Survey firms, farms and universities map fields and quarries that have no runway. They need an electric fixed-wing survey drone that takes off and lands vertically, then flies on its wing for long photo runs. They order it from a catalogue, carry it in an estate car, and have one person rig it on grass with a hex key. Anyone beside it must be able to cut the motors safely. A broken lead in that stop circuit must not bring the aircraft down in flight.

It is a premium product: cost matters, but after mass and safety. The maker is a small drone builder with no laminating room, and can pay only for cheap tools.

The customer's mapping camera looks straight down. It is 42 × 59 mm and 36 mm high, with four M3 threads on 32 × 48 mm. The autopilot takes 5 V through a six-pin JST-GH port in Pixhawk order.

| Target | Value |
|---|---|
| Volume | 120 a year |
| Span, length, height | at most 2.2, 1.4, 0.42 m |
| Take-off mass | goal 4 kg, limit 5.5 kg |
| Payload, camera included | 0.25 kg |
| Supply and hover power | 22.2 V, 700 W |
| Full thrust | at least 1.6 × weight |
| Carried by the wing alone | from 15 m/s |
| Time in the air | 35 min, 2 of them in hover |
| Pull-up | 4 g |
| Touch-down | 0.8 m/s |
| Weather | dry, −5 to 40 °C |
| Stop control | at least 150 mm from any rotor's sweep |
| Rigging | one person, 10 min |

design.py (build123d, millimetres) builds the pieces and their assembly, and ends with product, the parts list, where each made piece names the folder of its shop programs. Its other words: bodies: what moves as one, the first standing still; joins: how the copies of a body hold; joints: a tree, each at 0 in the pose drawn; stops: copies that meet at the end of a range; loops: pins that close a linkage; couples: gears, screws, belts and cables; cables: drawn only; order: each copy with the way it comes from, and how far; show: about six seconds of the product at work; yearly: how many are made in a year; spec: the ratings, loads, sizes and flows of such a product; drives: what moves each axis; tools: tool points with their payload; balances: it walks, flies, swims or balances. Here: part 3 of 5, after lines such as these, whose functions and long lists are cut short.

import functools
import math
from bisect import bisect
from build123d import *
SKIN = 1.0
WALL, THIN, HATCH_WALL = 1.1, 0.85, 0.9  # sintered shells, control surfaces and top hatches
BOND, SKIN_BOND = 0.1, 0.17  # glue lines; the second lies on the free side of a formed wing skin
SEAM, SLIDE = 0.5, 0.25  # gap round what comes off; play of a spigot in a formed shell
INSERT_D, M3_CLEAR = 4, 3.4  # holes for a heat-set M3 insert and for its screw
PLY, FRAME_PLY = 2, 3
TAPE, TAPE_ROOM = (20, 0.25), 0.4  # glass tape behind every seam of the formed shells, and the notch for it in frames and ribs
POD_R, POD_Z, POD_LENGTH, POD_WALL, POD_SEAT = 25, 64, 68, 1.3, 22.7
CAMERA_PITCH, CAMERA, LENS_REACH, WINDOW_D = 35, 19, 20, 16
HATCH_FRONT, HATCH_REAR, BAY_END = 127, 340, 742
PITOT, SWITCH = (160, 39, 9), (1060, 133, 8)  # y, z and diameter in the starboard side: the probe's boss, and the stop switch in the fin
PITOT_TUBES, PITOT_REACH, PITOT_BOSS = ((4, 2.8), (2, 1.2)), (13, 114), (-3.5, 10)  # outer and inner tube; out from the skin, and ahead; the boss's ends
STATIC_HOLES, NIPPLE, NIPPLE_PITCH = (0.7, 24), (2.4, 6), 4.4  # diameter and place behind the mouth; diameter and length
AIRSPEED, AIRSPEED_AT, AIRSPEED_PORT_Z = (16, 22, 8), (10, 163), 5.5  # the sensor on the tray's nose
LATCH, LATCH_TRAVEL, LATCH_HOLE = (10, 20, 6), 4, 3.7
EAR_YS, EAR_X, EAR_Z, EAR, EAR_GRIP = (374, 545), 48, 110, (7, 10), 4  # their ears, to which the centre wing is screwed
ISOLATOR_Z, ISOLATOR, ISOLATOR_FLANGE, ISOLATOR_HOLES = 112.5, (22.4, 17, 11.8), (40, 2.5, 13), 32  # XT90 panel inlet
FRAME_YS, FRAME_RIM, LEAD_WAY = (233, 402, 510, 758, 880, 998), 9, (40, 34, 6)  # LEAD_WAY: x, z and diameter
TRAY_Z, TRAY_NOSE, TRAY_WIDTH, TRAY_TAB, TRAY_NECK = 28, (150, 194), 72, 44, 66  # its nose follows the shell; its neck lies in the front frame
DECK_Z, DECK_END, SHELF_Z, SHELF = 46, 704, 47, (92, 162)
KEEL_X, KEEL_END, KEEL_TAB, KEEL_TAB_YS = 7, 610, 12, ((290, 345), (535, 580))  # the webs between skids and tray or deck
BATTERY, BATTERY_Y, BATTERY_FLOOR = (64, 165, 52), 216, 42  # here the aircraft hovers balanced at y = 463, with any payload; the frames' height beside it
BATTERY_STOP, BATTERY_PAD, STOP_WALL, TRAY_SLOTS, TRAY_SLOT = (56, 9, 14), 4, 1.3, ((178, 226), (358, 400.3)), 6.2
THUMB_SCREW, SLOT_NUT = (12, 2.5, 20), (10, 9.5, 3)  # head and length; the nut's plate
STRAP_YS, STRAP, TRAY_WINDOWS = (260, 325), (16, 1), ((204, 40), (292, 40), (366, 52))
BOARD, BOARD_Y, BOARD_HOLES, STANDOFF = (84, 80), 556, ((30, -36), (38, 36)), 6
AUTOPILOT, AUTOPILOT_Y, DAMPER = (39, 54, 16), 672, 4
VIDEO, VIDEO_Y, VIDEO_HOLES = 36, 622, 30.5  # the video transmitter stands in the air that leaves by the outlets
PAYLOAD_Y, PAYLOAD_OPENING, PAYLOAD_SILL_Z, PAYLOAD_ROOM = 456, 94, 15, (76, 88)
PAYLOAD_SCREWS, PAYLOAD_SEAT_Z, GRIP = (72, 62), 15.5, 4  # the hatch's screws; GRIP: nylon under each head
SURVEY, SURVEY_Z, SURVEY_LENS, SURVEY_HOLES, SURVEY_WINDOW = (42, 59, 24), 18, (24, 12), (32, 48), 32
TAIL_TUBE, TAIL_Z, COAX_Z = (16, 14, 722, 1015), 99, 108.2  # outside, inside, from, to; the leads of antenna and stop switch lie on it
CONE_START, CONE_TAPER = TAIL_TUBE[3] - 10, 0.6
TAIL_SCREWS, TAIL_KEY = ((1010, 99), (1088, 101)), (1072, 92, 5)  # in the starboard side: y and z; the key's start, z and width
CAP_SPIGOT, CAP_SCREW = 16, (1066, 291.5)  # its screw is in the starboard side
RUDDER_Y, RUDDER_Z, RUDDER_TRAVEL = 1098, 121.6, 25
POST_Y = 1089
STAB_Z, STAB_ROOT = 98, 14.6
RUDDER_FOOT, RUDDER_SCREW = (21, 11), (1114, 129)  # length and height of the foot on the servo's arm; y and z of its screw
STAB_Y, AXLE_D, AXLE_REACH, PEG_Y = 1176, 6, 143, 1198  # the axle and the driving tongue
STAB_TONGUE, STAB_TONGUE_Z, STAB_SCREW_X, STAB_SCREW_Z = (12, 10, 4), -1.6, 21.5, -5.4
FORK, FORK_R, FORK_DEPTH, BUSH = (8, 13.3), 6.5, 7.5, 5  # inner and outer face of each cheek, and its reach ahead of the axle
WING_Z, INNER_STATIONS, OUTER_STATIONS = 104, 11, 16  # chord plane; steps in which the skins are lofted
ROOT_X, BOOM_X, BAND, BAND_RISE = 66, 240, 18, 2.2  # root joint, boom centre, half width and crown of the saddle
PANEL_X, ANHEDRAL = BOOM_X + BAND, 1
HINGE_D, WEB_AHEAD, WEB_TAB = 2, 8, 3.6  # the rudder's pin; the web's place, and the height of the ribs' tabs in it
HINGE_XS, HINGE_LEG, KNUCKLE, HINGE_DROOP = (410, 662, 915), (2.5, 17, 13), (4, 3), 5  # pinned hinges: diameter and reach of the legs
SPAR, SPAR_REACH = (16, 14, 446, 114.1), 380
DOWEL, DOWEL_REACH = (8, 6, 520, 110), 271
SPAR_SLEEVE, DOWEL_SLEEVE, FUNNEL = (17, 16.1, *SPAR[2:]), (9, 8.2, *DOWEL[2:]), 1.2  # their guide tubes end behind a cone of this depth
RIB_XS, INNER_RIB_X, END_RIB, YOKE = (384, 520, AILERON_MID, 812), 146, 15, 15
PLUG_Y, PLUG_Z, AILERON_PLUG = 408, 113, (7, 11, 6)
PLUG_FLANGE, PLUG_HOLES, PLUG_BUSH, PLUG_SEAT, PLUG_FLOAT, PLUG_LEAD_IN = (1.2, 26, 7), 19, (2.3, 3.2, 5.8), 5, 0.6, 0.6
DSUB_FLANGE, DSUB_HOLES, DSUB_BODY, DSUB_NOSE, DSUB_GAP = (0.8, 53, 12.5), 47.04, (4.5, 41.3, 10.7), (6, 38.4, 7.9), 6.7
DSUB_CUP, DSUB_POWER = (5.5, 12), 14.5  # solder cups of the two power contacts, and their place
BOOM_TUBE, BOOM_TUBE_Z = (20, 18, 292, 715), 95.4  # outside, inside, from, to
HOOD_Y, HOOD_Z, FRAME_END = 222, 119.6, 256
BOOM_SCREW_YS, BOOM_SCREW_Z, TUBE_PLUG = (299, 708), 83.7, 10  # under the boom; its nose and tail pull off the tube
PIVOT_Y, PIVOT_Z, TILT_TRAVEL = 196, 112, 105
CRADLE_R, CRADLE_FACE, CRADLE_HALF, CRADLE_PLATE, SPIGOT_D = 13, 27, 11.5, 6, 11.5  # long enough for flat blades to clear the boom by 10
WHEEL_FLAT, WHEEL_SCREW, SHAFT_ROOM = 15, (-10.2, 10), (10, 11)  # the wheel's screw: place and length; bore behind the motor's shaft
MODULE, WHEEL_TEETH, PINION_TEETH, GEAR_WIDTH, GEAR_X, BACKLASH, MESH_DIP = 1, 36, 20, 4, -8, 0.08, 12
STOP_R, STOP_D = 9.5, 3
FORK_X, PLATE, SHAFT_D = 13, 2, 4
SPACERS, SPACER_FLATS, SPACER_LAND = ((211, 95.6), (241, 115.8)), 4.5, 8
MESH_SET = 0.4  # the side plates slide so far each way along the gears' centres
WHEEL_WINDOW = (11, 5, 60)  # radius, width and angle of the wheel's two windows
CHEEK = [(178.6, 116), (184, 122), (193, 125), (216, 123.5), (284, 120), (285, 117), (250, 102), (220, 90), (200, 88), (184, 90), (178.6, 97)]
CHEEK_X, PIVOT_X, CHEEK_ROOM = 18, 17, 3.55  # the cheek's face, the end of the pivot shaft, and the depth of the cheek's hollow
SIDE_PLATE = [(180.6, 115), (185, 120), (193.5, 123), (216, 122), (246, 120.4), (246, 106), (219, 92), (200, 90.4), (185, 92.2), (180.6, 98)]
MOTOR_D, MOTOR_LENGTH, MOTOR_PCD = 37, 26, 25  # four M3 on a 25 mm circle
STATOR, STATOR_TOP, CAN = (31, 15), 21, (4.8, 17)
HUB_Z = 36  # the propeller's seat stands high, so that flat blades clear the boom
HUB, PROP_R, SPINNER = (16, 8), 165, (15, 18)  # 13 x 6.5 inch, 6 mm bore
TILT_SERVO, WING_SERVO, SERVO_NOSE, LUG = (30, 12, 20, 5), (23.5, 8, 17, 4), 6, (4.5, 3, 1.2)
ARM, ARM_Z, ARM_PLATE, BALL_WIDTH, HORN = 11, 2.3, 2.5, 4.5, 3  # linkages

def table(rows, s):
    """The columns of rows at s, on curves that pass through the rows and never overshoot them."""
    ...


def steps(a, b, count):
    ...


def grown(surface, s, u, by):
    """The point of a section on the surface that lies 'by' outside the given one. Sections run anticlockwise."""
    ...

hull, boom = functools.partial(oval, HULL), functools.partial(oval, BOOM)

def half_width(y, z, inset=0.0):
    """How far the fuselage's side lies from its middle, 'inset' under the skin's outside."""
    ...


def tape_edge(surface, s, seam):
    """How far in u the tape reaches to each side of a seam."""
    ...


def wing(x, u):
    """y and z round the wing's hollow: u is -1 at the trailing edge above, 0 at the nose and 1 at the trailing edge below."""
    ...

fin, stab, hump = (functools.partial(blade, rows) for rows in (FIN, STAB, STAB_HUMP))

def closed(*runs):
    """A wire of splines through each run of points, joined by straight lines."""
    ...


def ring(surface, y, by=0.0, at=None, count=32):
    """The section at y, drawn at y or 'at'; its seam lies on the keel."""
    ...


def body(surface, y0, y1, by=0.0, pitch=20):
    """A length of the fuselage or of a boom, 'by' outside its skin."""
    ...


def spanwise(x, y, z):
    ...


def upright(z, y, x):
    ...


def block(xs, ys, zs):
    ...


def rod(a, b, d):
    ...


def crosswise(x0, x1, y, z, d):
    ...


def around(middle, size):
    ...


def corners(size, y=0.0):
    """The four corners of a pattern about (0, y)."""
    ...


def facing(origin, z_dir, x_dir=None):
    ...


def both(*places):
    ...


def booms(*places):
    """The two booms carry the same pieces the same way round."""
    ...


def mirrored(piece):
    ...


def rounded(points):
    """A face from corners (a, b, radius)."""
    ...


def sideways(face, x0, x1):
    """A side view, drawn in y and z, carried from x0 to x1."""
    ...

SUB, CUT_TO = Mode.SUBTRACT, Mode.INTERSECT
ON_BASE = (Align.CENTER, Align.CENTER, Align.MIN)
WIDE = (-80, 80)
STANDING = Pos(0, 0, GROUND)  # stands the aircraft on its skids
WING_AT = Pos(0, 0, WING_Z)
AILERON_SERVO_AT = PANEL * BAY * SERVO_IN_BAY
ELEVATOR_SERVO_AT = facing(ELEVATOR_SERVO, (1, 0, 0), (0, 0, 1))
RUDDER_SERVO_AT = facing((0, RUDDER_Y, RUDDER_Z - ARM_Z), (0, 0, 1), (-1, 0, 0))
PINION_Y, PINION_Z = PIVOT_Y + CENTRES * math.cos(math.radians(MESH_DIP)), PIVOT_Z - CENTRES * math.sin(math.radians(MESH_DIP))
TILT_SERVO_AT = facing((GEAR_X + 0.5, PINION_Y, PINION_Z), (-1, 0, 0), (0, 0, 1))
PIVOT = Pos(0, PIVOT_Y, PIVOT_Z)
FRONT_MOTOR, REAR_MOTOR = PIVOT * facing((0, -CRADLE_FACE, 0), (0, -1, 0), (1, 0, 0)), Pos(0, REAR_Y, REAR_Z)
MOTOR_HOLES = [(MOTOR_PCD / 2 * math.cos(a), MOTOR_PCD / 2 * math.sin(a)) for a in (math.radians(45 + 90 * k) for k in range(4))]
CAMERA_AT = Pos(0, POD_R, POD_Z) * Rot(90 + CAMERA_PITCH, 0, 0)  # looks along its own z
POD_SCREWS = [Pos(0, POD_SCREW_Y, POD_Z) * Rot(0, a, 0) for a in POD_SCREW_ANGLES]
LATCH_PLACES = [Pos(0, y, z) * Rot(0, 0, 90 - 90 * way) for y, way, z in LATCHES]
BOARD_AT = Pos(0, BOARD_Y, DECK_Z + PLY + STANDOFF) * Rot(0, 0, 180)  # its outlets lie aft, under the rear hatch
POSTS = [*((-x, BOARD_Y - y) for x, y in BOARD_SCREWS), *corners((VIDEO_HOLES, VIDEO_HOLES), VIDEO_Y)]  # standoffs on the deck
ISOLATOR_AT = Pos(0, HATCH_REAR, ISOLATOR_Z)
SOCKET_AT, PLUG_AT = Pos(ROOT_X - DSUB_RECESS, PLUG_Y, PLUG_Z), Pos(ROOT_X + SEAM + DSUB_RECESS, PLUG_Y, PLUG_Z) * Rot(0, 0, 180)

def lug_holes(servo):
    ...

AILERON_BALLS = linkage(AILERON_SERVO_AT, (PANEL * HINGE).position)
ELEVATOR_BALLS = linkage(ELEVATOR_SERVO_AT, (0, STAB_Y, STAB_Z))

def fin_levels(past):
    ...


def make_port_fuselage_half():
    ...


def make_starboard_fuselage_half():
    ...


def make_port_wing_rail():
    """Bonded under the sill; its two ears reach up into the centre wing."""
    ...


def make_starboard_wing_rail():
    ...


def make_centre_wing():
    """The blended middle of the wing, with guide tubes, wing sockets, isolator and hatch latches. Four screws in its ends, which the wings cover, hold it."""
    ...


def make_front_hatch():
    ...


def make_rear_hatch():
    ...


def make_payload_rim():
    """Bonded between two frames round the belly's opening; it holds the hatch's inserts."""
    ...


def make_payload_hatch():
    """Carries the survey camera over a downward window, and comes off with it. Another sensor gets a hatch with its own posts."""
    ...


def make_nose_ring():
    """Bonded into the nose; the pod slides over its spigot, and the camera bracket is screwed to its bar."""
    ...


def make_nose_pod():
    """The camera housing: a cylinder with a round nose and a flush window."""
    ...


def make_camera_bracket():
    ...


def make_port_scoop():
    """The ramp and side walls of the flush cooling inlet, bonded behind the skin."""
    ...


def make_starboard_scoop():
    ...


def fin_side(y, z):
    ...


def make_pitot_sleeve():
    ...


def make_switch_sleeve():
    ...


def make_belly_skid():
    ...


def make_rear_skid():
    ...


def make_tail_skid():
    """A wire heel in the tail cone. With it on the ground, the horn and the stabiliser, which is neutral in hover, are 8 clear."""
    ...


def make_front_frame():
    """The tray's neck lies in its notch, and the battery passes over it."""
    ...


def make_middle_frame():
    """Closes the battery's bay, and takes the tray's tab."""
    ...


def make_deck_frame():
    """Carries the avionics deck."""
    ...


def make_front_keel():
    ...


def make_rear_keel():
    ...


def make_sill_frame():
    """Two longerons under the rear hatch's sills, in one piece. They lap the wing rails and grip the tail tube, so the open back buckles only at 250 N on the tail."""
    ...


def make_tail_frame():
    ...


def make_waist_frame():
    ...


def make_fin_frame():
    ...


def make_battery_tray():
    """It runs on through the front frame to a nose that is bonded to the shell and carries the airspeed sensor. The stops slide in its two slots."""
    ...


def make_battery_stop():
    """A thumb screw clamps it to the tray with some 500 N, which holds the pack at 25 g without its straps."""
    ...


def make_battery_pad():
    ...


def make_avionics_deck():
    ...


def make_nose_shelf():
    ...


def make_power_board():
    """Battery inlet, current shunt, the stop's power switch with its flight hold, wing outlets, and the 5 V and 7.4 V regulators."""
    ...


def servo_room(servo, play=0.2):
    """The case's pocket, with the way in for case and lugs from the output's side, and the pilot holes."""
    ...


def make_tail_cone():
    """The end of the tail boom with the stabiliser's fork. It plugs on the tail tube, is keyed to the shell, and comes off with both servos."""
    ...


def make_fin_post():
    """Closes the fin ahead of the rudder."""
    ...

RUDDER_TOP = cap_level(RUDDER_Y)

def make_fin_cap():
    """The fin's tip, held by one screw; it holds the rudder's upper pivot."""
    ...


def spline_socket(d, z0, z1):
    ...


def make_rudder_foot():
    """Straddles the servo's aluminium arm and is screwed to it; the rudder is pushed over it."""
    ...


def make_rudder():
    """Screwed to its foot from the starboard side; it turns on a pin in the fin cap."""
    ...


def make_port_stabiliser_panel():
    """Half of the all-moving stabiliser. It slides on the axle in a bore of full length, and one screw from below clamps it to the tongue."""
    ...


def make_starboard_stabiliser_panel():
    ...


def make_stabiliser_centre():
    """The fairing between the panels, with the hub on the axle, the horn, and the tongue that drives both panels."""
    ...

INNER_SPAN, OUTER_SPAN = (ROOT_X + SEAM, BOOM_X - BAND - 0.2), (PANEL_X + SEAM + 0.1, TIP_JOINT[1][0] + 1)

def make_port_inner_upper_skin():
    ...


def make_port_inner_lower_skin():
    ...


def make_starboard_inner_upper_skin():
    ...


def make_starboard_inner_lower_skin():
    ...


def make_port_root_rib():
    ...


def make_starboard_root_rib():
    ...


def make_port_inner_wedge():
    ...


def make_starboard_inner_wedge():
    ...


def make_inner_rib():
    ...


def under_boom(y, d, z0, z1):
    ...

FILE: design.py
# ---------------------------------------------------------------- tilt unit
def make_tilt_frame():
    """The block between the side plates: it holds the servo and plugs into the boom. The spacers are bonded in it, and the plates bear on them and on its lands."""
    sweep = rounded([(190, 70, 0), (205, 70, 0), (205, 100, 0), (211.5, 104, 0), (211.5, 117, 0), (220, 125, 0), (190, 125, 0)])
    with BuildPart() as p:
        add(body(boom, 204, FRAME_END, 0, 13))
        add([crosswise(-FORK_X, FORK_X, y, z, SPACER_LAND) for y, z in SPACERS])
        add(block(WIDE, (HOOD_Y, 300), (HOOD_Z, 130)), mode=SUB)
        add(Solid.extrude(Face(ring(boom, FRAME_END, -WALL - BOND, FRAME_END - 2)), (0, 12, 0)).intersect(block(WIDE, (0, 300), (0, HOOD_Z - 0.2))))
        add([sideways(sweep, *WIDE), block((-80, GEAR_X + 0.4), (190, PINION_Y + 12.5), (0, 130))], mode=SUB)
        add([TILT_SERVO_AT * s for s in servo_room(TILT_SERVO, 0.15)] + [TILT_SERVO_AT * block(around(0, TILT_SERVO[1] + 0.3), (-6.15, 24.15), (-30, -10))], mode=SUB)
        with BuildSketch(Plane.YZ):
            with Locations(*SPACERS):
                RegularPolygon(SPACER_FLATS / 2 + BOND, 6, major_radius=False)
        extrude(amount=20, both=True, mode=SUB)
        add([block((-6.5, 8), (222, 270), (91, 98.6)), block((-6.5, 8), (222, 246), (70, 92)),  # motor lead
             block((-9, 9), (FRAME_END - 2, 270), (92.5, 116)), block((6, 10.5), (240, FRAME_END - 1), around(PINION_Z, 5))], mode=SUB)
    return p.part


def stop_slot(play=0.3):
    """The cradle's pin meets its ends in cruise and at full aft tilt."""
    slack = math.degrees(0.15 / STOP_R)
    with BuildSketch() as slot:
        SlotArc(Edge.make_circle(STOP_R, Plane((PIVOT_Y, PIVOT_Z, 0)), slack - TILT_TRAVEL, -slack), STOP_D + play)
    return slot.sketch


def make_side_plate():
    """The pivot shaft lies in its reamed hole. The plates slide on their slots until the gears have 0.1 of backlash, 0.3 degrees of tilt, and are then screwed tight."""
    with BuildPart() as p:
        with BuildSketch(Plane.YZ):
            add(rounded([(y, z, 3) for y, z in SIDE_PLATE]))
            add(stop_slot(), mode=SUB)
            with Locations((PIVOT_Y, PIVOT_Z)):
                Circle(SHAFT_HOLE / 2, mode=SUB)
            with Locations(*SPACERS):
                SlotCenterToCenter(2 * MESH_SET, 2.6, rotation=-MESH_DIP, mode=SUB)
            with Locations((PINION_Y, PINION_Z)):
                Circle(7, mode=SUB)
        extrude(amount=PLATE / 2, both=True)
    return p.part


@functools.cache
def make_left_cheek():
    """The fairing over a side plate, located by the plate's outline. The pivot screw seats on the shaft's end, and its flange only keeps the cheek on."""
    outline = rounded([(y, z, 1.3 if y > 280 else 5) for y, z in CHEEK])
    with BuildPart() as p:
        add(sideways(outline, FORK_X + 0.1, CHEEK_X))
        add(Plane((CHEEK_X, 247, 0), z_dir=(38, 3.9, 0)) * block((-200, 200), (-200, 200), (0, 20)), mode=SUB)
        for a, b in zip(CHEEK[5:], CHEEK[6:] + CHEEK[:5]):  # bevels
            way = Vector(0, b[0] - a[0], b[1] - a[1]).normalized()
            out = way.cross(Vector(-1, 0, 0))
            if a[0] < 280 or b[0] < 280:
                add(Plane(Vector(CHEEK_X - 1.8, *a), x_dir=way, z_dir=out + Vector(1.3, 0, 0)) * block((-200, 200), (-20, 20), (0, 20)), mode=SUB)
        with BuildSketch(Plane.YZ.offset(FORK_X)):
            add(rounded([(y, z, 3) for y, z in SIDE_PLATE]))
            offset(amount=0.15)
        extrude(amount=PLATE, mode=SUB)
        with BuildSketch(Plane.YZ.offset(FORK_X)):  # hollow but for a rim and the pivot's boss
            add(rounded([(y, z, 3) for y, z in SIDE_PLATE]))
            offset(amount=-1.5)
            with Locations((PIVOT_Y, PIVOT_Z)):
                Circle(5.5, mode=SUB)
        extrude(amount=CHEEK_ROOM, mode=SUB)
        add(sideways(stop_slot(1).face(), FORK_X, FORK_X + PLATE + 0.6), mode=SUB)  # clear of the stop pin's end
        add([crosswise(FORK_X, FORK_X + CHEEK_ROOM, y, z, 5.2 + 2 * MESH_SET) for y, z in SPACERS], mode=SUB)
        add([crosswise(0, 30, PIVOT_Y, PIVOT_Z, SHAFT_D + 0.25), crosswise(PIVOT_X, 30, PIVOT_Y, PIVOT_Z, 6.6)], mode=SUB)
    return p.part


def make_right_cheek():
    return mirrored(make_left_cheek())


SHAFT_PLAY, SHAFT_HOLE, SHAFT_CHAMFER = 0.01, SHAFT_D + 0.01, 0.2
SHAFT_TAP = (2.5, 2.05, 7.5, 9.5)  # thread, tap drill, depth of thread and of hole


def make_tilt_shaft():
    """The pivot of the tilt unit. It runs through both side plates, and is tapped M2.5 at both ends."""
    thread, drill, deep, hole = SHAFT_TAP
    with BuildPart() as p:
        Cylinder((SHAFT_D - SHAFT_PLAY) / 2, 2 * PIVOT_X)
        chamfer(p.edges().filter_by(GeomType.CIRCLE), SHAFT_CHAMFER)
        for s in (-1, 1):
            add([rod((0, 0, s * PIVOT_X), (0, 0, s * (PIVOT_X - z)), d) for z, d in ((deep, thread), (hole, drill))], mode=SUB)
    return p.part


def cradle_outline():
    with BuildSketch() as outline:
        Circle(CRADLE_R)
        Rectangle(CRADLE_FACE, 2 * CRADLE_R, align=(Align.MAX, Align.CENTER))
    return outline.sketch


BEARING_684, CRADLE_SEAT = (4, 9, 4), 4  # bore, outside, width; metal under the motor screws' heads
SPIGOT_PLAY, BEARING_FIT, PIN_FIT, LEAD_IN, M3_HOLE, M3_HEAD = 0.1, 0.01, 0.02, 0.3, 3.2, 6
WHEEL_TAP, M3_SINK, RELIEF_R = ((3, 8), (2.5, 10.5)), 6.8, 4  # thread and tap drill with their depths; countersink; the mill's radius


def make_cradle():
    """Carries the front motor, and turns on two flanged bearings."""
    with BuildPart() as p:
        with BuildSketch(Plane.YZ):
            add(cradle_outline())
        extrude(amount=CRADLE_HALF, both=True)
        add(block((-20, GEAR_X), (CRADLE_PLATE - CRADLE_FACE, 20), (-20, 20)), mode=SUB)
        add(crosswise(-CRADLE_HALF, 0, 0, 0, SPIGOT_D - SPIGOT_PLAY))
        add([crosswise(-20, 20, 0, 0, BEARING_684[1] - BEARING_FIT), crosswise(-20, 20, STOP_R, 0, STOP_D - PIN_FIT)], mode=SUB)
        chamfer([e for e in p.edges().filter_by(GeomType.CIRCLE) if e.radius < SPIGOT_D and abs(e.center().X) > CRADLE_HALF - 0.1], LEAD_IN)
        with BuildSketch(Plane.XZ.offset(CRADLE_FACE - CRADLE_SEAT)):  # corner reliefs for the motor's screws
            with Locations(*((2 * x, 2 * z) for x, z in MOTOR_HOLES)):
                RectangleRounded(2 * (MOTOR_HOLES[0][0] + RELIEF_R), 2 * MOTOR_HOLES[0][1] + M3_HEAD, RELIEF_R)
        extrude(amount=-40, mode=SUB)
        add([rod((x, -CRADLE_FACE, z), (x, 0, z), M3_HOLE) for x, z in MOTOR_HOLES], mode=SUB)
        add(rod((0, -CRADLE_FACE, 0), (0, SHAFT_ROOM[1] - CRADLE_FACE, 0), SHAFT_ROOM[0]), mode=SUB)
        add([crosswise(GEAR_X, GEAR_X + deep, WHEEL_SCREW[0], 0, d) for d, deep in WHEEL_TAP], mode=SUB)
    return p.part


def gear_outline(teeth, phase=0.0):
    """Involute teeth at 20 degrees; a gap lies at the angle 'phase'."""
    pitch = MODULE * teeth / 2
    base, root, tip = pitch * math.cos(math.radians(20)), pitch - 1.25 * MODULE, pitch + MODULE
    involute = lambda r: math.tan(math.acos(min(base / r, 1))) - math.acos(min(base / r, 1))
    half = lambda r: (math.pi * MODULE / 2 - BACKLASH) / (2 * pitch) + involute(pitch) - involute(r)
    radii, runs = steps(max(base, root + 0.1), tip, 3), []
    for k in range(teeth):
        middle = math.radians(phase) + 2 * math.pi * (k + 0.5) / teeth
        at = lambda r, side: (r * math.cos(middle + side * half(r)), r * math.sin(middle + side * half(r)))
        runs += [[at(root, -1)], [at(r, -1) for r in radii], [at(r, 1) for r in radii[::-1]], [at(root, 1)]]
    return Face(closed(*runs))


WHEEL_PHASE = 180 / WHEEL_TEETH


def wheel_windows():
    radius, width, angle = WHEEL_WINDOW
    with BuildSketch() as windows:
        for middle in (90, 270):
            SlotArc(Edge.make_circle(radius, Plane.XY, *around(middle, angle)), width)
    return windows.sketch


def make_tilt_wheel():
    """Slides on the cradle's spigot and on the stop pin, which carries its torque. One screw holds it; with that out it comes off, and frees the motor's screws."""
    with BuildPart() as p:
        with BuildSketch():
            add(gear_outline(WHEEL_TEETH, WHEEL_PHASE))
            with Locations((-WHEEL_FLAT, 0)):
                Rectangle(20, 50, align=(Align.MAX, Align.CENTER), mode=SUB)
            Circle(SPIGOT_D / 2, mode=SUB)
            add(wheel_windows(), mode=SUB)
            with Locations((STOP_R, 0)):
                Circle((STOP_D + PIN_FIT) / 2, mode=SUB)
        extrude(amount=GEAR_WIDTH)
        with Locations(facing((WHEEL_SCREW[0], 0, 0), (0, 0, -1))):
            CounterSinkHole(M3_HOLE / 2, M3_SINK / 2, GEAR_WIDTH, 90)
    return p.part


# ================================================================ bought parts
def turned(*points):
    """A round part from its half section, as radius and height."""
    with BuildPart() as p:
        with BuildSketch(Plane.XZ):
            Polygon(*points, align=None)
        revolve(axis=Axis.Z)
    return p.part


def screw(d, length, head, key, point=0.12):
    """A screw from its head's half section above the seat, and its hexagon socket."""
    top = max(z for _, z in head)
    tip = [(0, -length), (d * (0.5 - point), -length), (d / 2, -length + d * (point if point < 0.2 else 0.8))]
    with BuildPart() as p:
        add(turned(*tip, *head, (0, top)))
        with BuildSketch(Plane.XY.offset(top)):
            RegularPolygon(key / 2, 6, major_radius=False)
        extrude(amount=-0.42 * d, mode=SUB)
    return p.part


def button_screw(d, length):  # ISO 7380
    return screw(d, length, [(d / 2, 0), (0.94 * d, 0), (0.94 * d, 0.08 * d), (0.86 * d, 0.22 * d), (0.42 * d, 0.55 * d)], 0.6 * d)


def cap_screw(d, length):  # ISO 4762
    return screw(d, length, [(d / 2, 0), (0.95 * d, 0), (0.95 * d, 0.9 * d), (0.87 * d, d)], 0.75 * d)


def flanged_screw(d, length):  # ISO 7380-2
    return screw(d, length, [(d / 2, 0), (1.2 * d, 0), (1.2 * d, 0.2 * d), (0.86 * d, 0.22 * d), (0.42 * d, 0.55 * d)], 0.6 * d)


def pan_screw(d, length, point=0.12):
    return screw(d, length, [(d / 2, 0), (0.95 * d, 0), (0.95 * d, 0.45 * d), (0.62 * d, 0.8 * d)], 0.6 * d, point)


def countersunk_screw(d, length):  # ISO 10642
    return screw(d, length, [(d / 2, -0.62 * d), (1.12 * d, 0)], 0.66 * d)

def sleeve(outside, inside, z0, z1):
    return turned((inside / 2, z0), (outside / 2, z0), (outside / 2, z1), (inside / 2, z1))


def dowel(d, length):
    return turned((0, 0), (d * 0.4, 0), (d / 2, d * 0.1), (d / 2, length - d * 0.1), (d * 0.4, length), (0, length))


def hexagon(across_flats, bore, height):
    with BuildPart() as p:
        with BuildSketch():
            RegularPolygon(across_flats / 2, 6, major_radius=False)
            Circle(bore / 2, mode=SUB)
        extrude(amount=height)
    return p.part


def module(width, length, height, radius=1.5, ports=()):
    """An electronic unit in its case, standing on z = 0, with sockets (x, y, width) in its top."""
    with BuildPart() as p:
        with BuildSketch():
            RectangleRounded(width, length, radius)
        extrude(amount=height)
        chamfer(p.faces().sort_by(Axis.Z)[-1].edges(), min(0.8, height / 5))
        for x, y, wide in ports:
            add(block(around(x, wide), around(y, 4.2), (height - 3, height + 1)), mode=SUB)
    return p.part


def motor_base():
    with BuildPart() as p:
        add(turned((2.55, 0), (17.5, 0), (18.2, 0.7), (18.2, 4), (6, 4), (6, STATOR_TOP), (2.55, STATOR_TOP)))
        with Locations(*((x, y, 4) for x, y in MOTOR_HOLES)):
            Hole(1.5, 4)
    return p.part


def motor_winding():  # twelve wound teeth
    with BuildPart() as p:
        with BuildSketch(Plane.XY.offset(STATOR_TOP)):
            Circle(8.5)
            with PolarLocations(STATOR[0] / 2 - 4.1, 12):
                RectangleRounded(8, 4.4, 1.2)
            Circle(6, mode=SUB)
        extrude(amount=-STATOR[1])
    return p.part


def motor_bell():
    """The rotor's vented end, with the shaft, the propeller seat and its M6 stud."""
    r, top, inside = MOTOR_D / 2, MOTOR_LENGTH, STATOR_TOP + 0.1
    with BuildPart() as p:
        add(turned((0, 0.6), (2.5, 0.6), (2.5, inside), (5, inside), (5, top - 2.5), (r - 4, top - 3), (r - 2, inside), (r - 2, CAN[1]), (r, CAN[1]), (r, top - 4),
                   (r - 3, top - 0.8), (7.5, top), (6.5, HUB_Z - 2), (7.8, HUB_Z - 1.5), (7.8, HUB_Z), (3, HUB_Z), (3, HUB_Z + HUB[1] + 7), (0, HUB_Z + HUB[1] + 7)))
        with BuildSketch(Plane.XY.offset(inside + 0.4)):
            with PolarLocations(0, 6):
                add(rounded([(8, 0, 1.3), (15.8, -5.6, 1.5), (15.8, 5.6, 1.5)]))
        extrude(amount=6, mode=SUB)
    return p.part


@functools.cache
def propeller(hand):
    """Two flat-running blades along x; hand 1 turns anticlockwise seen from its front."""
    rows = [(5, 9, 5, 8), (16, 13, 3.6, 24), (34, 24, 2.8, 25), (60, 29, 2.4, 21), (95, 25, 1.9, 15), (130, 18, 1.4, 11), (155, 11, 1, 10),
            (PROP_R, 4, 0.7, 9)]  # radius, chord, thickness, pitch angle
    sections = []
    for r in (*steps(5, 155, 10), 161, PROP_R):
        chord, thick, angle = table(rows, r)
        at = Pos(r, 0, HUB_Z + HUB[1] / 2) * Rot(hand * angle, 0, 0)
        side = lambda s: [(at * Pos(0, s * chord / 2 * math.cos(a), s * thick / 2 * math.sin(a))).position for a in steps(0.15, math.pi - 0.15, 6)]
        sections.append(closed(side(1), side(-1)))
    with BuildPart() as p:
        one = Solid.make_loft(sections)
        add(rod((0, 0, HUB_Z), (0, 0, HUB_Z + HUB[1]), HUB[0]))
        add(one)
        add(one.rotate(Axis.Z, 180))
        add(rod((0, 0, 0), (0, 0, 60), 6.1), mode=SUB)
    return p.part


def spinner():
    (d, length), z = SPINNER, HUB_Z + HUB[1]
    return turned((3, z), (d / 2, z), (d / 2, z + 2), (d / 4 + 0.4, z + length / 2 + 1), (1, z + length - 0.6), (0, z + length), (0, z + 8.5), (3, z + 8.5))


def servo_case(servo):
    length, width, height, _ = servo
    with BuildPart() as p:
        add(block(around(0, width), (-SERVO_NOSE, length - SERVO_NOSE), (-height, 0)))
        fillet(p.edges().filter_by(Axis.Z), 0.8)
        add(block(around(0, width - 2), (-SERVO_NOSE - LUG[0], length - SERVO_NOSE + LUG[0]), (-LUG[1] - LUG[2], -LUG[1])))
        add([rod((x, y, 0), (x, y, -6), 1.9) for x, y in lug_holes(servo)] + [rod((0, 0, 1), (0, 0, -6), 3.25)], mode=SUB)
    return p.part


def servo_output(servo):
    with BuildPart() as p:
        add([spline_socket(servo[3], 0.05, 3.5), rod((0, 0, -5.95), (0, 0, 1), 3.2)])
        add(rod((0, 0, -1.5), (0, 0, 4), 2), mode=SUB)
    return p.part


def servo_arm():
    with BuildPart() as p:
        with BuildSketch(Plane.XY.offset(ARM_Z)):
            with Locations((0, ARM / 2)):
                SlotCenterToCenter(ARM, 5, rotation=90)
        extrude(amount=ARM_PLATE)
        add(rod((0, 0, 0.8), (0, 0, ARM_Z + ARM_PLATE), 7))
        add([spline_socket(WING_SERVO[3], 0, 3.5), rod((0, 0, 0), (0, 0, 6), 2.2), rod((0, ARM, 0), (0, ARM, 6), 2)], mode=SUB)
    return p.part


PINION_PHASE = 90 + MESH_DIP + (MESH_DIP - WHEEL_PHASE) * WHEEL_TEETH / PINION_TEETH + 180 / PINION_TEETH


def pinion():
    with BuildPart() as p:
        with BuildSketch(Plane.XY.offset(0.5)):
            add(gear_outline(PINION_TEETH, PINION_PHASE))
        extrude(amount=GEAR_WIDTH + 0.2)
        add([spline_socket(TILT_SERVO[3], 0, 3.5), rod((0, 0, 0), (0, 0, 6), 2.2)], mode=SUB)
    return p.part


def pushrod(length):
    """An M2 rod with a ball socket at each end, along y."""
    with BuildPart() as p:
        add([rod((0, 3, 0), (0, length - 3, 0), 2), rod((0, 3, 0), (0, 12, 0), 2.7), rod((0, length - 12, 0), (0, length - 3, 0), 2.7)])
        add([crosswise(-1.4, 1.4, y, 0, 7) for y in (0, length)])
        with Locations((0, 0, 0), (0, length, 0)):
            Sphere(2.43, rotation=(0, 90, 0), mode=SUB)
    return p.part


def link_ball():
    half = BALL_WIDTH / 2
    with BuildPart() as p:
        with BuildSketch(Plane.XZ):
            with BuildLine():
                Polyline((1.7, 1.69), (1.7, half), (1.02, half), (1.02, -half), (1.7, -half), (1.7, -1.69))
                ThreePointArc((1.7, -1.69), (2.4, 0), (1.7, 1.69))
            make_face()
        revolve(axis=Axis.Z)
    return p.part


def connector(size, male):
    """A keyed panel connector whose mating face is x = 0: the socket lies inboard, the plug outboard. Their lead-ins find each other from 1.3 off."""
    length, width, height = size
    nose = lambda play: sideways(rounded([(-width / 2 + 2.5 - play, 1.5 - height / 2 - play, 0), (width / 2 - 2.5 + play, 1.5 - height / 2 - play, 0),
                                          (width / 2 - 1.5 + play, height / 2 - 1.5 + play, 0), (1.5 - width / 2 - play, height / 2 - 1.5 + play, 0)]), -4 - play, 1)
    with BuildPart() as p:
        add(block((SEAM, SEAM + length) if male else (-length, 0), around(0, width), around(0, height)))
        add(nose(0) if male else nose(0.1), mode=Mode.ADD if male else SUB)
        ends = p.faces().sort_by(Axis.X)
        chamfer((ends[0].outer_wire() if male else ends[-1].inner_wires()[0]).edges(), PLUG_LEAD_IN)
        if male:
            with BuildSketch(Plane.YZ.offset(SEAM + PLUG_SEAT)):
                RectangleRounded(*PLUG_FLANGE[1:], 1.5)
                with GridLocations(PLUG_HOLES, 0, 2, 1):
                    Circle(PLUG_BUSH[1] / 2 + PLUG_FLOAT, mode=SUB)
            extrude(amount=-PLUG_FLANGE[0])
    return p.part


def plug_bush():
    """Its shank is longer than the plug's flange is thick, so the screw leaves the plug loose."""
    bore, shank, collar = (d / 2 for d in PLUG_BUSH)
    return turned((bore, 0), (shank, 0), (shank, BUSH_SHANK), (collar, BUSH_SHANK), (collar, BUSH_LENGTH), (bore, BUSH_LENGTH))


def dsub(male):
    """A wing connector, from the back of its flange; it mates toward +x."""
    reach, wide, high = DSUB_NOSE
    lean = high * math.tan(math.radians(10)) / 2
    nose = lambda by, x0, x1: sideways(rounded([(sy * (wide / 2 + by + (sz - 1) * lean), sz * (high / 2 + by), 2.4 + by) for sy, sz in ((-1, -1), (1, -1), (1, 1), (-1, 1))]), x0, x1)
    face = DSUB_FLANGE[0]
    with BuildPart() as p:
        for size, amount in ((DSUB_FLANGE, face), (DSUB_BODY, -DSUB_BODY[0])):
            with BuildSketch(Plane.YZ):
                RectangleRounded(*size[1:], 1.5)
            extrude(amount=amount)
        add([crosswise(-DSUB_CUP[1], 0, y, 0, DSUB_CUP[0]) for y in around(0, 2 * DSUB_POWER)])
        add(nose(0.65 if male else 0, 0, face + reach))
        if male:
            add(nose(0.25, face, face + reach + 1), mode=SUB)
        add([crosswise(-1, 2, y, 0, 3.1) for y in around(0, DSUB_HOLES)], mode=SUB)
    return p.part


def xt90_nose(by, y0, y1):
    """The keyed outline of an XT90, along y."""
    x, z = 9.2 + by, 4 + by
    return Solid.extrude(Plane.XZ.offset(-y0) * rounded([(-x, -z, 0.5), (x, -z, 3), (x, z, 3), (-x, z, 0.5)]), (0, y1 - y0, 0))


def isolator():
    """An XT90 panel inlet, from the back of its flange."""
    with BuildPart() as p:
        add(block(around(0, ISOLATOR[0]), (0, ISOLATOR[1]), around(0, ISOLATOR[2])))
        with BuildSketch(Plane.XZ):
            SlotOverall(ISOLATOR_FLANGE[0], ISOLATOR_FLANGE[2])
            with GridLocations(ISOLATOR_HOLES, 0, 2, 1):
                Circle(1.6, mode=SUB)
        extrude(amount=ISOLATOR_FLANGE[1])
        add(xt90_nose(0, -4, 8), mode=SUB)
    return p.part


def battery_plug():
    with BuildPart() as p:
        add([xt90_nose(1.2, -ISOLATOR_FLANGE[1] - 20, -ISOLATOR_FLANGE[1]), xt90_nose(0.02, -4, 7.5)])  # its nose is 0.02 tight a side
    return p.part


def seam_tape(surface, stations, seam, place, inset, room, resin=0.0):
    """Glass tape behind the seam at u = seam, lofted over the stations of its shell and cut to a room. In a tight nose it lies on a bead of resin."""
    def section(s):
        edge, shares = tape_edge(surface, s, seam), steps(-1, 1, 10)
        at = lambda t, by: place(s, *grown(surface, s, seam + t * edge, -inset - by - resin * (1 - t * t) ** 2))
        return closed([at(t, 0) for t in shares], [at(t, TAPE[1]) for t in shares[::-1]])

    with BuildPart() as p:
        add(Solid.make_loft([section(s) for s in stations]))
        add(room, mode=CUT_TO)
    return p.part


def hull_tape(y0, y1, seam):
    return seam_tape(hull, steps(y0 - 2, y1 + 2, round((y1 - y0) / 20)), seam, lambda y, x, z: Vector(x, y, z), SKIN + BOND, block(WIDE, (y0, y1), (0, 150)))


def fin_tape():
    return seam_tape(fin, fin_levels(2), 0, upright, BOND, block(WIDE, (900, 1100), FIN_TAPE))


def nose_tape(ends, span, count):
    return seam_tape(wing, steps(*span, count), 0, spanwise, SKIN_BOND, block(ends, (300, 600), WIDE), 0.15)


def hinge_half(fixed):
    """A pinned hinge with round legs. The fixed half has fork and pin, and reaches ahead."""
    (d, ahead, aft), (knuckle, wide), pin, eye = HINGE_LEG, KNUCKLE, 1.2, 1.2
    neck = knuckle / 2 + 0.2
    with BuildPart() as p:
        if fixed:
            add([crosswise(*around(0, wide), 0, 0, knuckle), block(around(0, wide), (-neck - 1.5, 0), around(0, d + 0.1)), rod((0, -ahead, 0), (0, -neck, 0), d)])
            add(crosswise(*around(0, eye + 0.1), 0, 0, 2 * neck), mode=SUB)
            add(crosswise(*around(0, wide), 0, 0, pin))
        else:
            add([crosswise(*around(0, eye), 0, 0, knuckle), block(around(0, eye), (0, neck + 1), around(0, 1.6)), rod((0, neck, 0), (0, aft, 0), d)])
            add(crosswise(-2, 2, 0, 0, pin + 0.03), mode=SUB)
        chamfer(p.faces().sort_by(Axis.Y)[0 if fixed else -1].edges(), 0.6)
    return p.part


def video_transmitter():
    """A board under a finned heat sink, with a fan on top."""
    with BuildPart() as p:
        with BuildSketch():
            RectangleRounded(VIDEO, VIDEO, 3)
            with Locations(*corners((VIDEO_HOLES, VIDEO_HOLES))):
                Circle(1.6, mode=SUB)
        extrude(amount=1.6)
        add([block((-11, 11), around(0, VIDEO), (1, 5)), *(block(around(x, 1), around(0, VIDEO), (4, 10)) for x in steps(-10.5, 10.5, 7))])
        with BuildSketch(Plane.XY.offset(10)):
            RectangleRounded(22, 22, 2)
            Circle(9.5, mode=SUB)
        extrude(amount=6)
        add(rod((0, 0, 10), (0, 0, 15.5), 10))
    return p.part


def survey_camera():
    """From its front face; the lens looks down."""
    with BuildPart() as p:
        add([module(*SURVEY, 3, [(0, 18, 9)]), rod((0, 0, -SURVEY_LENS[1]), (0, 0, 1), SURVEY_LENS[0])])
        add([rod((x, y, 0), (x, y, 5), 3) for x, y in corners(SURVEY_HOLES)], mode=SUB)
    return p.part


def latch_case():
    with BuildPart() as p:
        add(block(around(0, LATCH[0]), (0, LATCH[1]), around(0, LATCH[2])))
        add([rod((0, -1, 0), (0, 12 + LATCH_TRAVEL, 0), 3.1), block((-1.3, 1.3), (6.75, 9.25 + LATCH_TRAVEL), (0, 9))], mode=SUB)
    return p.part


def latch_bolt():
    with BuildPart() as p:
        add([rod((0, -3 - LATCH_TRAVEL + 0.1, 0), (0, 11.5, 0), 3), rod((0, 8, 0), (0, 8, 13.5), 2.5)])
        chamfer(p.faces().sort_by(Axis.Y)[0].edges(), 0.8)
    return p.part


def camera():
    with BuildPart() as p:
        Box(CAMERA, CAMERA, 16)
        chamfer(p.edges().filter_by(Axis.Z), 1.5)
        add([rod((0, 0, 7), (0, 0, 14), 12), rod((0, 0, 14), (0, 0, LENS_REACH), 14)])
        add([crosswise(s * 5, s * 12, 0, 0, 2) for s in (-1, 1)], mode=SUB)
    return p.part


def pitot():
    """An L-shaped pitot-static probe; its stem lies along x, and it looks along -y. The inner tube leads from the mouth to the front nipple,
    and the room round it from a ring of four holes to the rear one."""
    ((outside, inside), (core, bore)), (out, ahead), (start, end) = PITOT_TUBES, PITOT_REACH, PITOT_BOSS
    total, static = around(0, NIPPLE_PITCH)
    mouth, tip = total - ahead, end + NIPPLE[1]

    def run(x, y, d, hole=0.0):
        with BuildPart() as length:
            with BuildLine() as path:
                FilletPolyline((x, total, 0), (-out, total, 0), (-out, y, 0), radius=6)
            with BuildSketch(Plane((x, total, 0), z_dir=(1, 0, 0))):
                Circle(d / 2)
                if hole:
                    Circle(hole / 2, mode=SUB)
            sweep(path=path.line)
        return length.part

    ring_at = [Pos(-out, mouth + STATIC_HOLES[1], 0) * Rot(0, a, 0) for a in (45, 135, 225, 315)]
    with BuildPart() as p:
        add(run(0, mouth, outside))
        chamfer(p.faces().sort_by(Axis.Y)[0].edges(), 1)
        add([crosswise(start, end, 0, 0, PITOT[2]), *(crosswise(0, tip, y, 0, NIPPLE[0]) for y in (total, static))])
        add([run(tip + 1, mouth - 1, bore), run(end - 3, mouth + 8, inside, core)], mode=SUB)
        add([place * rod((0, 0, core / 2 + 0.1), (0, 0, outside), STATIC_HOLES[0]) for place in ring_at], mode=SUB)
        add([rod((end - 5, total + core / 2 + 0.1, 0), (end - 5, static, 0), bore - 0.2), crosswise(end - 6, tip + 1, static, 0, bore)], mode=SUB)
    return p.part


def airspeed_sensor():
    """A differential sensor, with its two nipples in line with the probe's."""
    side = -AIRSPEED[0] / 2
    with BuildPart() as p:
        add(module(*AIRSPEED))
        for y in around(PITOT[0] - AIRSPEED_AT[1], NIPPLE_PITCH):
            add(crosswise(side - NIPPLE[1], 0, y, AIRSPEED_PORT_Z, NIPPLE[0]))
            add(crosswise(side - NIPPLE[1], side + 2, y, AIRSPEED_PORT_Z, PITOT_TUBES[1][1]), mode=SUB)
    return p.part


def thumb_screw():
    (d, high, length), edge = THUMB_SCREW, 0.3
    return turned((0, -length), (1.2, -length), (1.5, edge - length), (1.5, 0), (d / 2 - edge, 0), (d / 2, edge), (d / 2, high - edge), (d / 2 - edge, high), (0, high))


def slot_nut():
    """From the face that bears under the tray; its key runs in the slot."""
    wide, long, thick = SLOT_NUT
    with BuildPart() as p:
        add([block(around(0, wide), around(0, long), (-thick, 0)), block(around(0, TRAY_SLOT - 0.4), around(0, long), (-1, PLY - 0.8))])
        Hole(1.5)
    return p.part


def strap():
    (width, thick), half, high = STRAP, BATTERY[0] / 2, BATTERY[2] + PLY
    with BuildPart() as p:
        with BuildSketch(Plane.XZ):
            with Locations((0, high / 2)):
                RectangleRounded(2 * (half + thick), high + 2 * thick, thick)
                Rectangle(2 * half, high, mode=SUB)
        extrude(amount=width / 2, both=True)
    return p.part


def push_switch():
    """From the back of its bezel; it goes in from outside."""
    with BuildPart() as p:
        add(turned((0, -10), (SWITCH[2] / 2, -10), (SWITCH[2] / 2, 0), (5.5, 0), (5.5, 0.6), (4.6, 1.2), (3.5, 1.2), (3.5, 3), (2.8, 3.6), (0, 3.6)))
        add(block((-3, 3), (-0.3, 0.3), (-13, -9)))
    return p.part


def boom_tube():
    with BuildPart() as p:
        add(facing((0, BOOM_TUBE[2], BOOM_TUBE_Z), (0, 1, 0)) * sleeve(*BOOM_TUBE[:2], 0, BOOM_TUBE[3] - BOOM_TUBE[2]))
        add([under_boom(y, M3_CLEAR, 80, 90) for y in BOOM_SCREW_YS], mode=SUB)
    return p.part


def standoff():
    """M3, male below and female above."""
    with BuildPart() as p:
        add(hexagon(5.5, 3, STANDOFF))
        add(rod((0, 0, -6), (0, 0, 0.8), 3))
    return p.part


# ================================================================ the assembly's places
def on_rod(balls, axis):
    """The pushrod's place, and the frame of each ball with z along the servo's axis."""
    near, far = balls
    return facing(near, axis.cross(far - near), axis), facing(near, axis), facing(far, axis)


AILERON_ROD, AILERON_NEAR, AILERON_FAR = on_rod(AILERON_BALLS, Plane(AILERON_SERVO_AT).z_dir)
ELEVATOR_ROD, ELEVATOR_NEAR, ELEVATOR_FAR = on_rod(ELEVATOR_BALLS, Vector(1, 0, 0))
UNDER_BALL, OVER_BALL = Pos(0, 0, -BALL_WIDTH / 2) * Rot(180, 0, 0), Pos(0, 0, BALL_WIDTH / 2)
AILERON_NUT, ELEVATOR_NUT = (ball * Pos(0, 0, BALL_WIDTH / 2 + HORN) for ball in (AILERON_FAR, ELEVATOR_FAR * Rot(180, 0, 0)))
SERVOS = [*both(AILERON_SERVO_AT), ELEVATOR_SERVO_AT, RUDDER_SERVO_AT]
MOTORS = booms(FRONT_MOTOR, REAR_MOTOR)  # port front, port rear, starboard front, starboard rear
PROPS = [m * Rot(0, 0, a) for m, a in zip(MOTORS, (0, 90, 0, 90))]
OUTBOARD = [facing((0, 0, 0), (s, 0, 0), (0, 1, 0)) for s in (1, -1)]
BEARINGS = booms(*(PIVOT * side * Pos(0, 0, CRADLE_HALF) for side in OUTBOARD))
PITOT_AT, SWITCH_AT = Pos(-half_width(*PITOT[:2]), *PITOT[:2]), Pos(-fin_side(*SWITCH[:2]) - 0.3, *SWITCH[:2]) * OUTBOARD[1]
STAB_AT, DECK_TOP = Pos(0, 0, STAB_Z), DECK_Z + PLY
FACING_DOWN = Rot(180, 0, 0)
EARS = [Pos(0, y, EAR_Z) * side * Pos(0, 0, EAR_X) for side in OUTBOARD for y in EAR_YS]
TUBE_PLUGS = booms(*(Pos(0, y, BOOM_TUBE_Z) for y in BOOM_SCREW_YS))
from_starboard = lambda x, y, z: Pos(-x, y, z) * OUTBOARD[1]
TAIL_SEATS = [*(from_starboard(half_width(y, z) + 0.05, y, z) for y, z in TAIL_SCREWS), from_starboard(fin_side(*CAP_SCREW) + 0.05, *CAP_SCREW)]
AUTOPILOT_PORTS = steps(-22, 22, 5)
GNSS_Y, RADIO, RECEIVER, ANTENNA_Z = 140, (31, 620), (-30, 620), 210
SENSOR_AT = Pos(*AIRSPEED_AT, TRAY_Z + PLY)
# each stop's pad faces the battery
BATTERY_STOPS = [Pos(0, BATTERY_Y + BATTERY[1] / 2, TRAY_Z + PLY) * Rot(0, 0, a) * Pos(0, -(BATTERY[1] + BATTERY_STOP[1]) / 2 - BATTERY_PAD, 0) for a in (0, 180)]
PANEL_PLUGS = [Pos(s * PANEL_X, PLUG_Y, PLUG_Z) * Rot(0, 0, 90 - 90 * s) for s in (1, -1)]
PLUG_BUSHES = [place * Pos(SEAM + PLUG_SEAT, y, 0) * OUTBOARD[1] for place in PANEL_PLUGS for y in around(0, PLUG_HOLES)]
BUSH_SHANK, BUSH_LENGTH = PLUG_FLANGE[0] + 0.15, PLUG_FLANGE[0] + 0.65
SOCKETS, PLUGS = ([place, Pos(0, 2 * PLUG_Y, 0) * Rot(0, 0, 180) * place] for place in (SOCKET_AT, PLUG_AT))
ON_FLANGE = [Pos(DSUB_FLANGE[0], y, 0) * OUTBOARD[0] for y in around(0, DSUB_HOLES)]
HATCH_SEATS = [Pos(x, y, PAYLOAD_SEAT_Z) * FACING_DOWN for x, y in corners(PAYLOAD_SCREWS, PAYLOAD_Y)]
SURVEY_AT, DROOPED = Pos(0, PAYLOAD_Y, SURVEY_Z), Rot(-HINGE_DROOP, 0, 0)
STAB_SEATS = [Pos(x, PEG_Y, STAB_Z) * FACING_DOWN for x in (STAB_SCREW_X, -STAB_SCREW_X)]
# where each guide tube begins and ends, and the tapes in the wings' noses
CENTRE_GUIDE, INNER_GUIDE = (FUNNEL - ROOT_X, ROOT_X - FUNNEL), (ROOT_X + SEAM + FUNNEL, PANEL_X - 0.3)
OUTER_GUIDE = (PANEL_X + SEAM + FUNNEL, SPAR_REACH + SEAM)
INNER_TAPE, OUTER_TAPE = (ROOT_X + END_RIB + 0.5, BOOM_X - BAND - 9.5), (PANEL_X + END_RIB + 0.5, 918)
# the tapes in the fuselage: along the keel ahead of the payload bay and behind it, along the spine, and up the fin
KEEL_TAPES, SPINE_TAPE, FIN_TAPE = ((80, FRAME_YS[1] + FRAME_PLY / 2), (FRAME_YS[2] - FRAME_PLY / 2, CONE_START - 2)), (BAY_END + 7, 945), (120, 268)


def tube(outside, inside, length, lead_in=0.0):
    r0, r1 = inside / 2, outside / 2
    ends = [(r1 - lead_in, 0), (r1, lead_in), (r1, length - lead_in), (r1 - lead_in, length)] if lead_in else [(r1, 0), (r1, length)]
    return turned((r0, 0), *ends, (r0, length))


def along_x(size, x):
    return facing((x, size[2], size[3]), (1, 0, 0))


def guide_tube(size, ends):
    return tube(*size[:2], ends[1] - ends[0])


if __name__ == "__main__":
    tilt_shaft, side_plate, cradle, wheel = make_tilt_shaft(), make_side_plate(), make_cradle(), make_tilt_wheel()
    small_screw, spline_screw, insert, ball = pan_screw(1.7, 5, 0.4), pan_screw(2, 4), sleeve(4, 3, -4, 0), link_ball()
    inner_tape, outer_tape = nose_tape(INNER_TAPE, INNER_SPAN, INNER_STATIONS), nose_tape(OUTER_TAPE, OUTER_SPAN, OUTER_STATIONS)
    copies = lambda piece, places: [STANDING * place * piece for place in places]
    assembly = Compound(children=[
        STANDING * make_starboard_fuselage_half(),  # Starboard fuselage half-1
        STANDING * make_port_fuselage_half(),  # Port fuselage half-1
        STANDING * make_port_wing_rail(),  # Port wing rail-1
        STANDING * make_starboard_wing_rail(),  # Starboard wing rail-1
        *copies(insert, EARS),  # Rail insert
        *copies(button_screw(3, 8), [ear * Pos(0, 0, EAR_GRIP) for ear in EARS]),  # Centre wing screw
        STANDING * make_centre_wing(),  # Centre wing-1
        STANDING * make_front_hatch(),  # Front hatch-1
        STANDING * make_rear_hatch(),  # Rear hatch-1
        *copies(latch_case(), LATCH_PLACES),  # Latch case
        *copies(latch_bolt(), LATCH_PLACES),  # Latch bolt
        STANDING * make_nose_ring(),  # Nose ring-1
        STANDING * make_nose_pod(),  # Nose pod-1
        STANDING * CAMERA_AT * Pos(0, 0, LENS_REACH + 2.4) * Cylinder(WINDOW_D / 2, 1.1, align=ON_BASE),  # Camera window-1
        *copies(insert, [s * Pos(0, 0, POD_SEAT - 0.45) for s in POD_SCREWS]),  # Pod insert
        *copies(countersunk_screw(3, 6), [s * Pos(0, 0, POD_R - 0.25) for s in POD_SCREWS]),  # Pod screw
        STANDING * make_camera_bracket(),  # Camera bracket-1
        *copies(pan_screw(2.2, 6.5, 0.4), [facing((x, POD_LENGTH - 14, POD_Z), (0, -1, 0)) for x in (5, -5)]),  # Bracket screw
        STANDING * CAMERA_AT * camera(),  # Camera-1
        *copies(pan_screw(2, 5), [Pos(0, POD_R, POD_Z) * side * Pos(0, 0, CAMERA / 2 + 2) for side in OUTBOARD]),  # Camera screw
        STANDING * make_port_scoop(),  # Port scoop-1
        STANDING * make_starboard_scoop(),  # Starboard scoop-1
        STANDING * make_belly_skid(),  # Belly skid-1
        STANDING * make_rear_skid(),  # Rear skid-1
        STANDING * make_tail_skid(),  # Tail skid-1
        STANDING * Pos(0, FRAME_YS[0], 0) * make_front_frame(),  # Front frame-1
        STANDING * Pos(0, FRAME_YS[1], 0) * make_middle_frame(),  # Middle frame-1
        STANDING * Pos(0, FRAME_YS[2], 0) * make_deck_frame(),  # Deck frame-1
        STANDING * Pos(0, FRAME_YS[3], 0) * make_tail_frame(),  # Tail frame-1
        STANDING * Pos(0, FRAME_YS[4], 0) * make_waist_frame(),  # Waist frame-1
        STANDING * Pos(0, FRAME_YS[5], 0) * make_fin_frame(),  # Fin frame-1
        STANDING * Pos(0, 0, TAIL_Z) * make_sill_frame(),  # Sill frame-1
        *copies(make_front_keel(), [Pos(x, 0, 0) for x in (KEEL_X, -KEEL_X)]),  # Front keel
        *copies(make_rear_keel(), [Pos(x, 0, 0) for x in (KEEL_X, -KEEL_X)]),  # Rear keel
        STANDING * hull_tape(*KEEL_TAPES[0], 0),  # Front keel tape-1
        STANDING * hull_tape(*KEEL_TAPES[1], 0),  # Rear keel tape-1
        STANDING * hull_tape(*SPINE_TAPE, 1),  # Spine tape-1
        STANDING * fin_tape(),  # Fin tape-1
        STANDING * make_payload_rim(),  # Payload rim-1
        *copies(insert, HATCH_SEATS),  # Rim insert
        STANDING * make_payload_hatch(),  # Payload hatch-1
        *copies(button_screw(3, 8), [seat * Pos(0, 0, GRIP) for seat in HATCH_SEATS]),  # Hatch screw
        STANDING * SURVEY_AT * Pos(0, 0, -SURVEY_LENS[1] - 2.7) * Cylinder(SURVEY_WINDOW / 2, 1.1, align=ON_BASE),  # Survey window-1
        STANDING * SURVEY_AT * survey_camera(),  # Survey camera-1
        *copies(button_screw(3, 8), [SURVEY_AT * Pos(x, y, -GRIP) * FACING_DOWN for x, y in corners(SURVEY_HOLES)]),  # Payload screw
        STANDING * Pos(0, 0, TRAY_Z) * make_battery_tray(),  # Battery tray-1
        STANDING * Pos(0, 0, DECK_Z) * make_avionics_deck(),  # Avionics deck-1
        STANDING * Pos(0, 0, SHELF_Z) * make_nose_shelf(),  # Nose shelf-1
        STANDING * Pos(0, BATTERY_Y + BATTERY[1] / 2, TRAY_Z + PLY) * module(*BATTERY, 4),  # Battery-1
        *copies(make_battery_stop(), BATTERY_STOPS),  # Battery stop
        *copies(make_battery_pad(), BATTERY_STOPS),  # Battery pad
        *copies(thumb_screw(), [place * Pos(0, 0, BATTERY_STOP[2]) for place in BATTERY_STOPS]),  # Thumb screw
        *copies(slot_nut(), [place * Pos(0, 0, -PLY) for place in BATTERY_STOPS]),  # Slot nut
        *copies(strap(), [Pos(0, y, TRAY_Z) for y in STRAP_YS]),  # Battery strap
        STANDING * ISOLATOR_AT * battery_plug(),  # Battery plug-1
        STANDING * ISOLATOR_AT * isolator(),  # Isolator-1
        *copies(pan_screw(2.9, 9.5, 0.4), [ISOLATOR_AT * facing((x, -ISOLATOR_FLANGE[1], 0), (0, -1, 0)) for x in around(0, ISOLATOR_HOLES)]),  # Isolator screw
        STANDING * BOARD_AT * make_power_board(),  # Power board-1
        *copies(standoff(), [Pos(x, y, DECK_TOP) for x, y in POSTS]),  # Standoff
        *copies(hexagon(5.5, 3, 4), [Pos(x, y, DECK_Z) * FACING_DOWN for x, y in POSTS]),  # Standoff nut
        *copies(button_screw(3, 6), [Pos(x, y, DECK_TOP + STANDOFF + 1.6) for x, y in POSTS]),  # Board screw
        *copies(module(10, 10, DAMPER, 1), [Pos(x, AUTOPILOT_Y + y, DECK_TOP) for x in (-13, 13) for y in (-20, 20)]),  # Damper
        STANDING * Pos(0, AUTOPILOT_Y, DECK_TOP + DAMPER) * module(*AUTOPILOT, 3, [(x, y, 13) for x in (-9, 9) for y in AUTOPILOT_PORTS]),  # Autopilot-1
        STANDING * Pos(*RADIO, DECK_TOP) * module(22, 40, 8, ports=[(-3, 12, 9)]),  # Telemetry radio-1
        STANDING * Pos(*RECEIVER, DECK_TOP) * module(16, 30, 6, ports=[(0, 9, 8)]),  # Receiver-1
        STANDING * SWITCH_AT * push_switch(),  # Safety switch-1
        STANDING * make_switch_sleeve(),  # Switch sleeve-1
        STANDING * Pos(0, GNSS_Y, SHELF_Z + PLY) * turned((0, 0), (20, 0), (20, 8), (16, 12), (0, 12)),  # Positioning unit-1
        STANDING * Pos(0, VIDEO_Y, DECK_TOP + STANDOFF) * video_transmitter(),  # Video transmitter-1
        STANDING * SENSOR_AT * airspeed_sensor(),  # Airspeed sensor-1
        STANDING * PITOT_AT * pitot(),  # Pitot probe-1
        STANDING * make_pitot_sleeve(),  # Pitot sleeve-1
        STANDING * facing((0, POST_Y - PLY / 2, ANTENNA_Z), (0, -1, 0), (1, 0, 0)) * module(7, 90, 1.6),  # Antenna-1
        STANDING * facing((0, TAIL_TUBE[2], TAIL_Z), (0, 1, 0)) * tube(*TAIL_TUBE[:2], TAIL_TUBE[3] - TAIL_TUBE[2]),  # Tail tube-1
        STANDING * make_tail_cone(),  # Tail cone-1
        STANDING * Pos(0, POST_Y, 0) * make_fin_post(),  # Fin post-1
        STANDING * make_fin_cap(),  # Fin cap-1
        *copies(insert, [seat * Pos(0, 0, -gap) for seat, gap in zip(TAIL_SEATS, (1.3, 1.3, 1.5))]),  # Tail insert
        *copies(button_screw(3, 5), TAIL_SEATS),  # Tail screw
        STANDING * make_rudder(),  # Rudder-1
        STANDING * make_rudder_foot(),  # Rudder foot-1

        STANDING * RUDDER_SERVO_AT * Pos(0, -ARM, ARM_Z + ARM_PLATE + 2.5) * pan_screw(2, 5),  # Foot screw-1
        STANDING * from_starboard(fin_side(*RUDDER_SCREW) + 0.4, *RUDDER_SCREW) * pan_screw(2.2, 6.5, 0.4),  # Rudder screw-1
        STANDING * Pos(0, RUDDER_Y, RUDDER_TOP - 8) * dowel(HINGE_D, 16),  # Rudder pin-1
        STANDING * STAB_AT * make_stabiliser_centre(),  # Stabiliser centre-1
        STANDING * STAB_AT * make_port_stabiliser_panel(),  # Port stabiliser panel-1
        STANDING * STAB_AT * make_starboard_stabiliser_panel(),  # Starboard stabiliser panel-1
        *copies(insert, [seat * Pos(0, 0, -STAB_TONGUE_Z) for seat in STAB_SEATS]),  # Stabiliser insert
        *copies(countersunk_screw(3, 8), [seat * Pos(0, 0, -STAB_SCREW_Z) for seat in STAB_SEATS]),  # Stabiliser screw
        STANDING * facing((-AXLE_REACH, STAB_Y, STAB_Z), (1, 0, 0)) * tube(AXLE_D, 4, 2 * AXLE_REACH, 0.5),  # Stabiliser axle-1
        *copies(sleeve(AXLE_D + 2, AXLE_D + 0.06, FORK[0], FORK[0] + BUSH), [Pos(0, STAB_Y, STAB_Z) * side for side in OUTBOARD]),  # Axle bush
        STANDING * along_x(SPAR, -SPAR_REACH) * tube(*SPAR[:2], 2 * SPAR_REACH, 0.8),  # Wing joiner-1
        STANDING * along_x(DOWEL, -DOWEL_REACH) * tube(*DOWEL[:2], 2 * DOWEL_REACH, 0.8),  # Wing dowel-1
        STANDING * along_x(SPAR, CENTRE_GUIDE[0]) * guide_tube(SPAR_SLEEVE, CENTRE_GUIDE),  # Centre joiner guide-1
        STANDING * along_x(DOWEL, CENTRE_GUIDE[0]) * guide_tube(DOWEL_SLEEVE, CENTRE_GUIDE),  # Centre dowel guide-1
        *copies(guide_tube(SPAR_SLEEVE, INNER_GUIDE), both(along_x(SPAR, INNER_GUIDE[0]))),  # Inner joiner guide
        *copies(guide_tube(SPAR_SLEEVE, OUTER_GUIDE), both(along_x(SPAR, OUTER_GUIDE[0]))),  # Outer joiner guide
        STANDING * WING_AT * make_port_inner_upper_skin(),  # Port inner upper skin-1
        STANDING * WING_AT * make_port_inner_lower_skin(),  # Port inner lower skin-1
        STANDING * WING_AT * make_starboard_inner_upper_skin(),  # Starboard inner upper skin-1
        STANDING * WING_AT * make_starboard_inner_lower_skin(),  # Starboard inner lower skin-1
        STANDING * make_port_root_rib(),  # Port root rib-1
        STANDING * make_starboard_root_rib(),  # Starboard root rib-1
        *copies(make_inner_rib(), both(WING_AT * Pos(INNER_RIB_X, 0, 0))),  # Inner rib
        STANDING * WING_AT * make_port_inner_wedge(),  # Port inner wedge-1
        STANDING * WING_AT * make_starboard_inner_wedge(),  # Starboard inner wedge-1
        STANDING * WING_AT * inner_tape,  # Port inner tape-1
        STANDING * WING_AT * mirrored(inner_tape),  # Starboard inner tape-1
        *copies(dsub(False), SOCKETS),  # Wing socket
        *copies(dsub(True), PLUGS),  # Wing plug
        *copies(pan_screw(2.2, 6.5, 0.4), [place * hole for place in SOCKETS for hole in ON_FLANGE]),  # Socket screw
        *copies(pan_screw(2.2, 6.5, 0.4), [place * hole for place in PLUGS for hole in ON_FLANGE]),  # Plug screw
        *copies(connector(AILERON_PLUG, False), PANEL_PLUGS),  # Aileron socket
        *copies(connector(AILERON_PLUG, True), PANEL_PLUGS),  # Aileron plug
        *copies(plug_bush(), PLUG_BUSHES),  # Plug bush
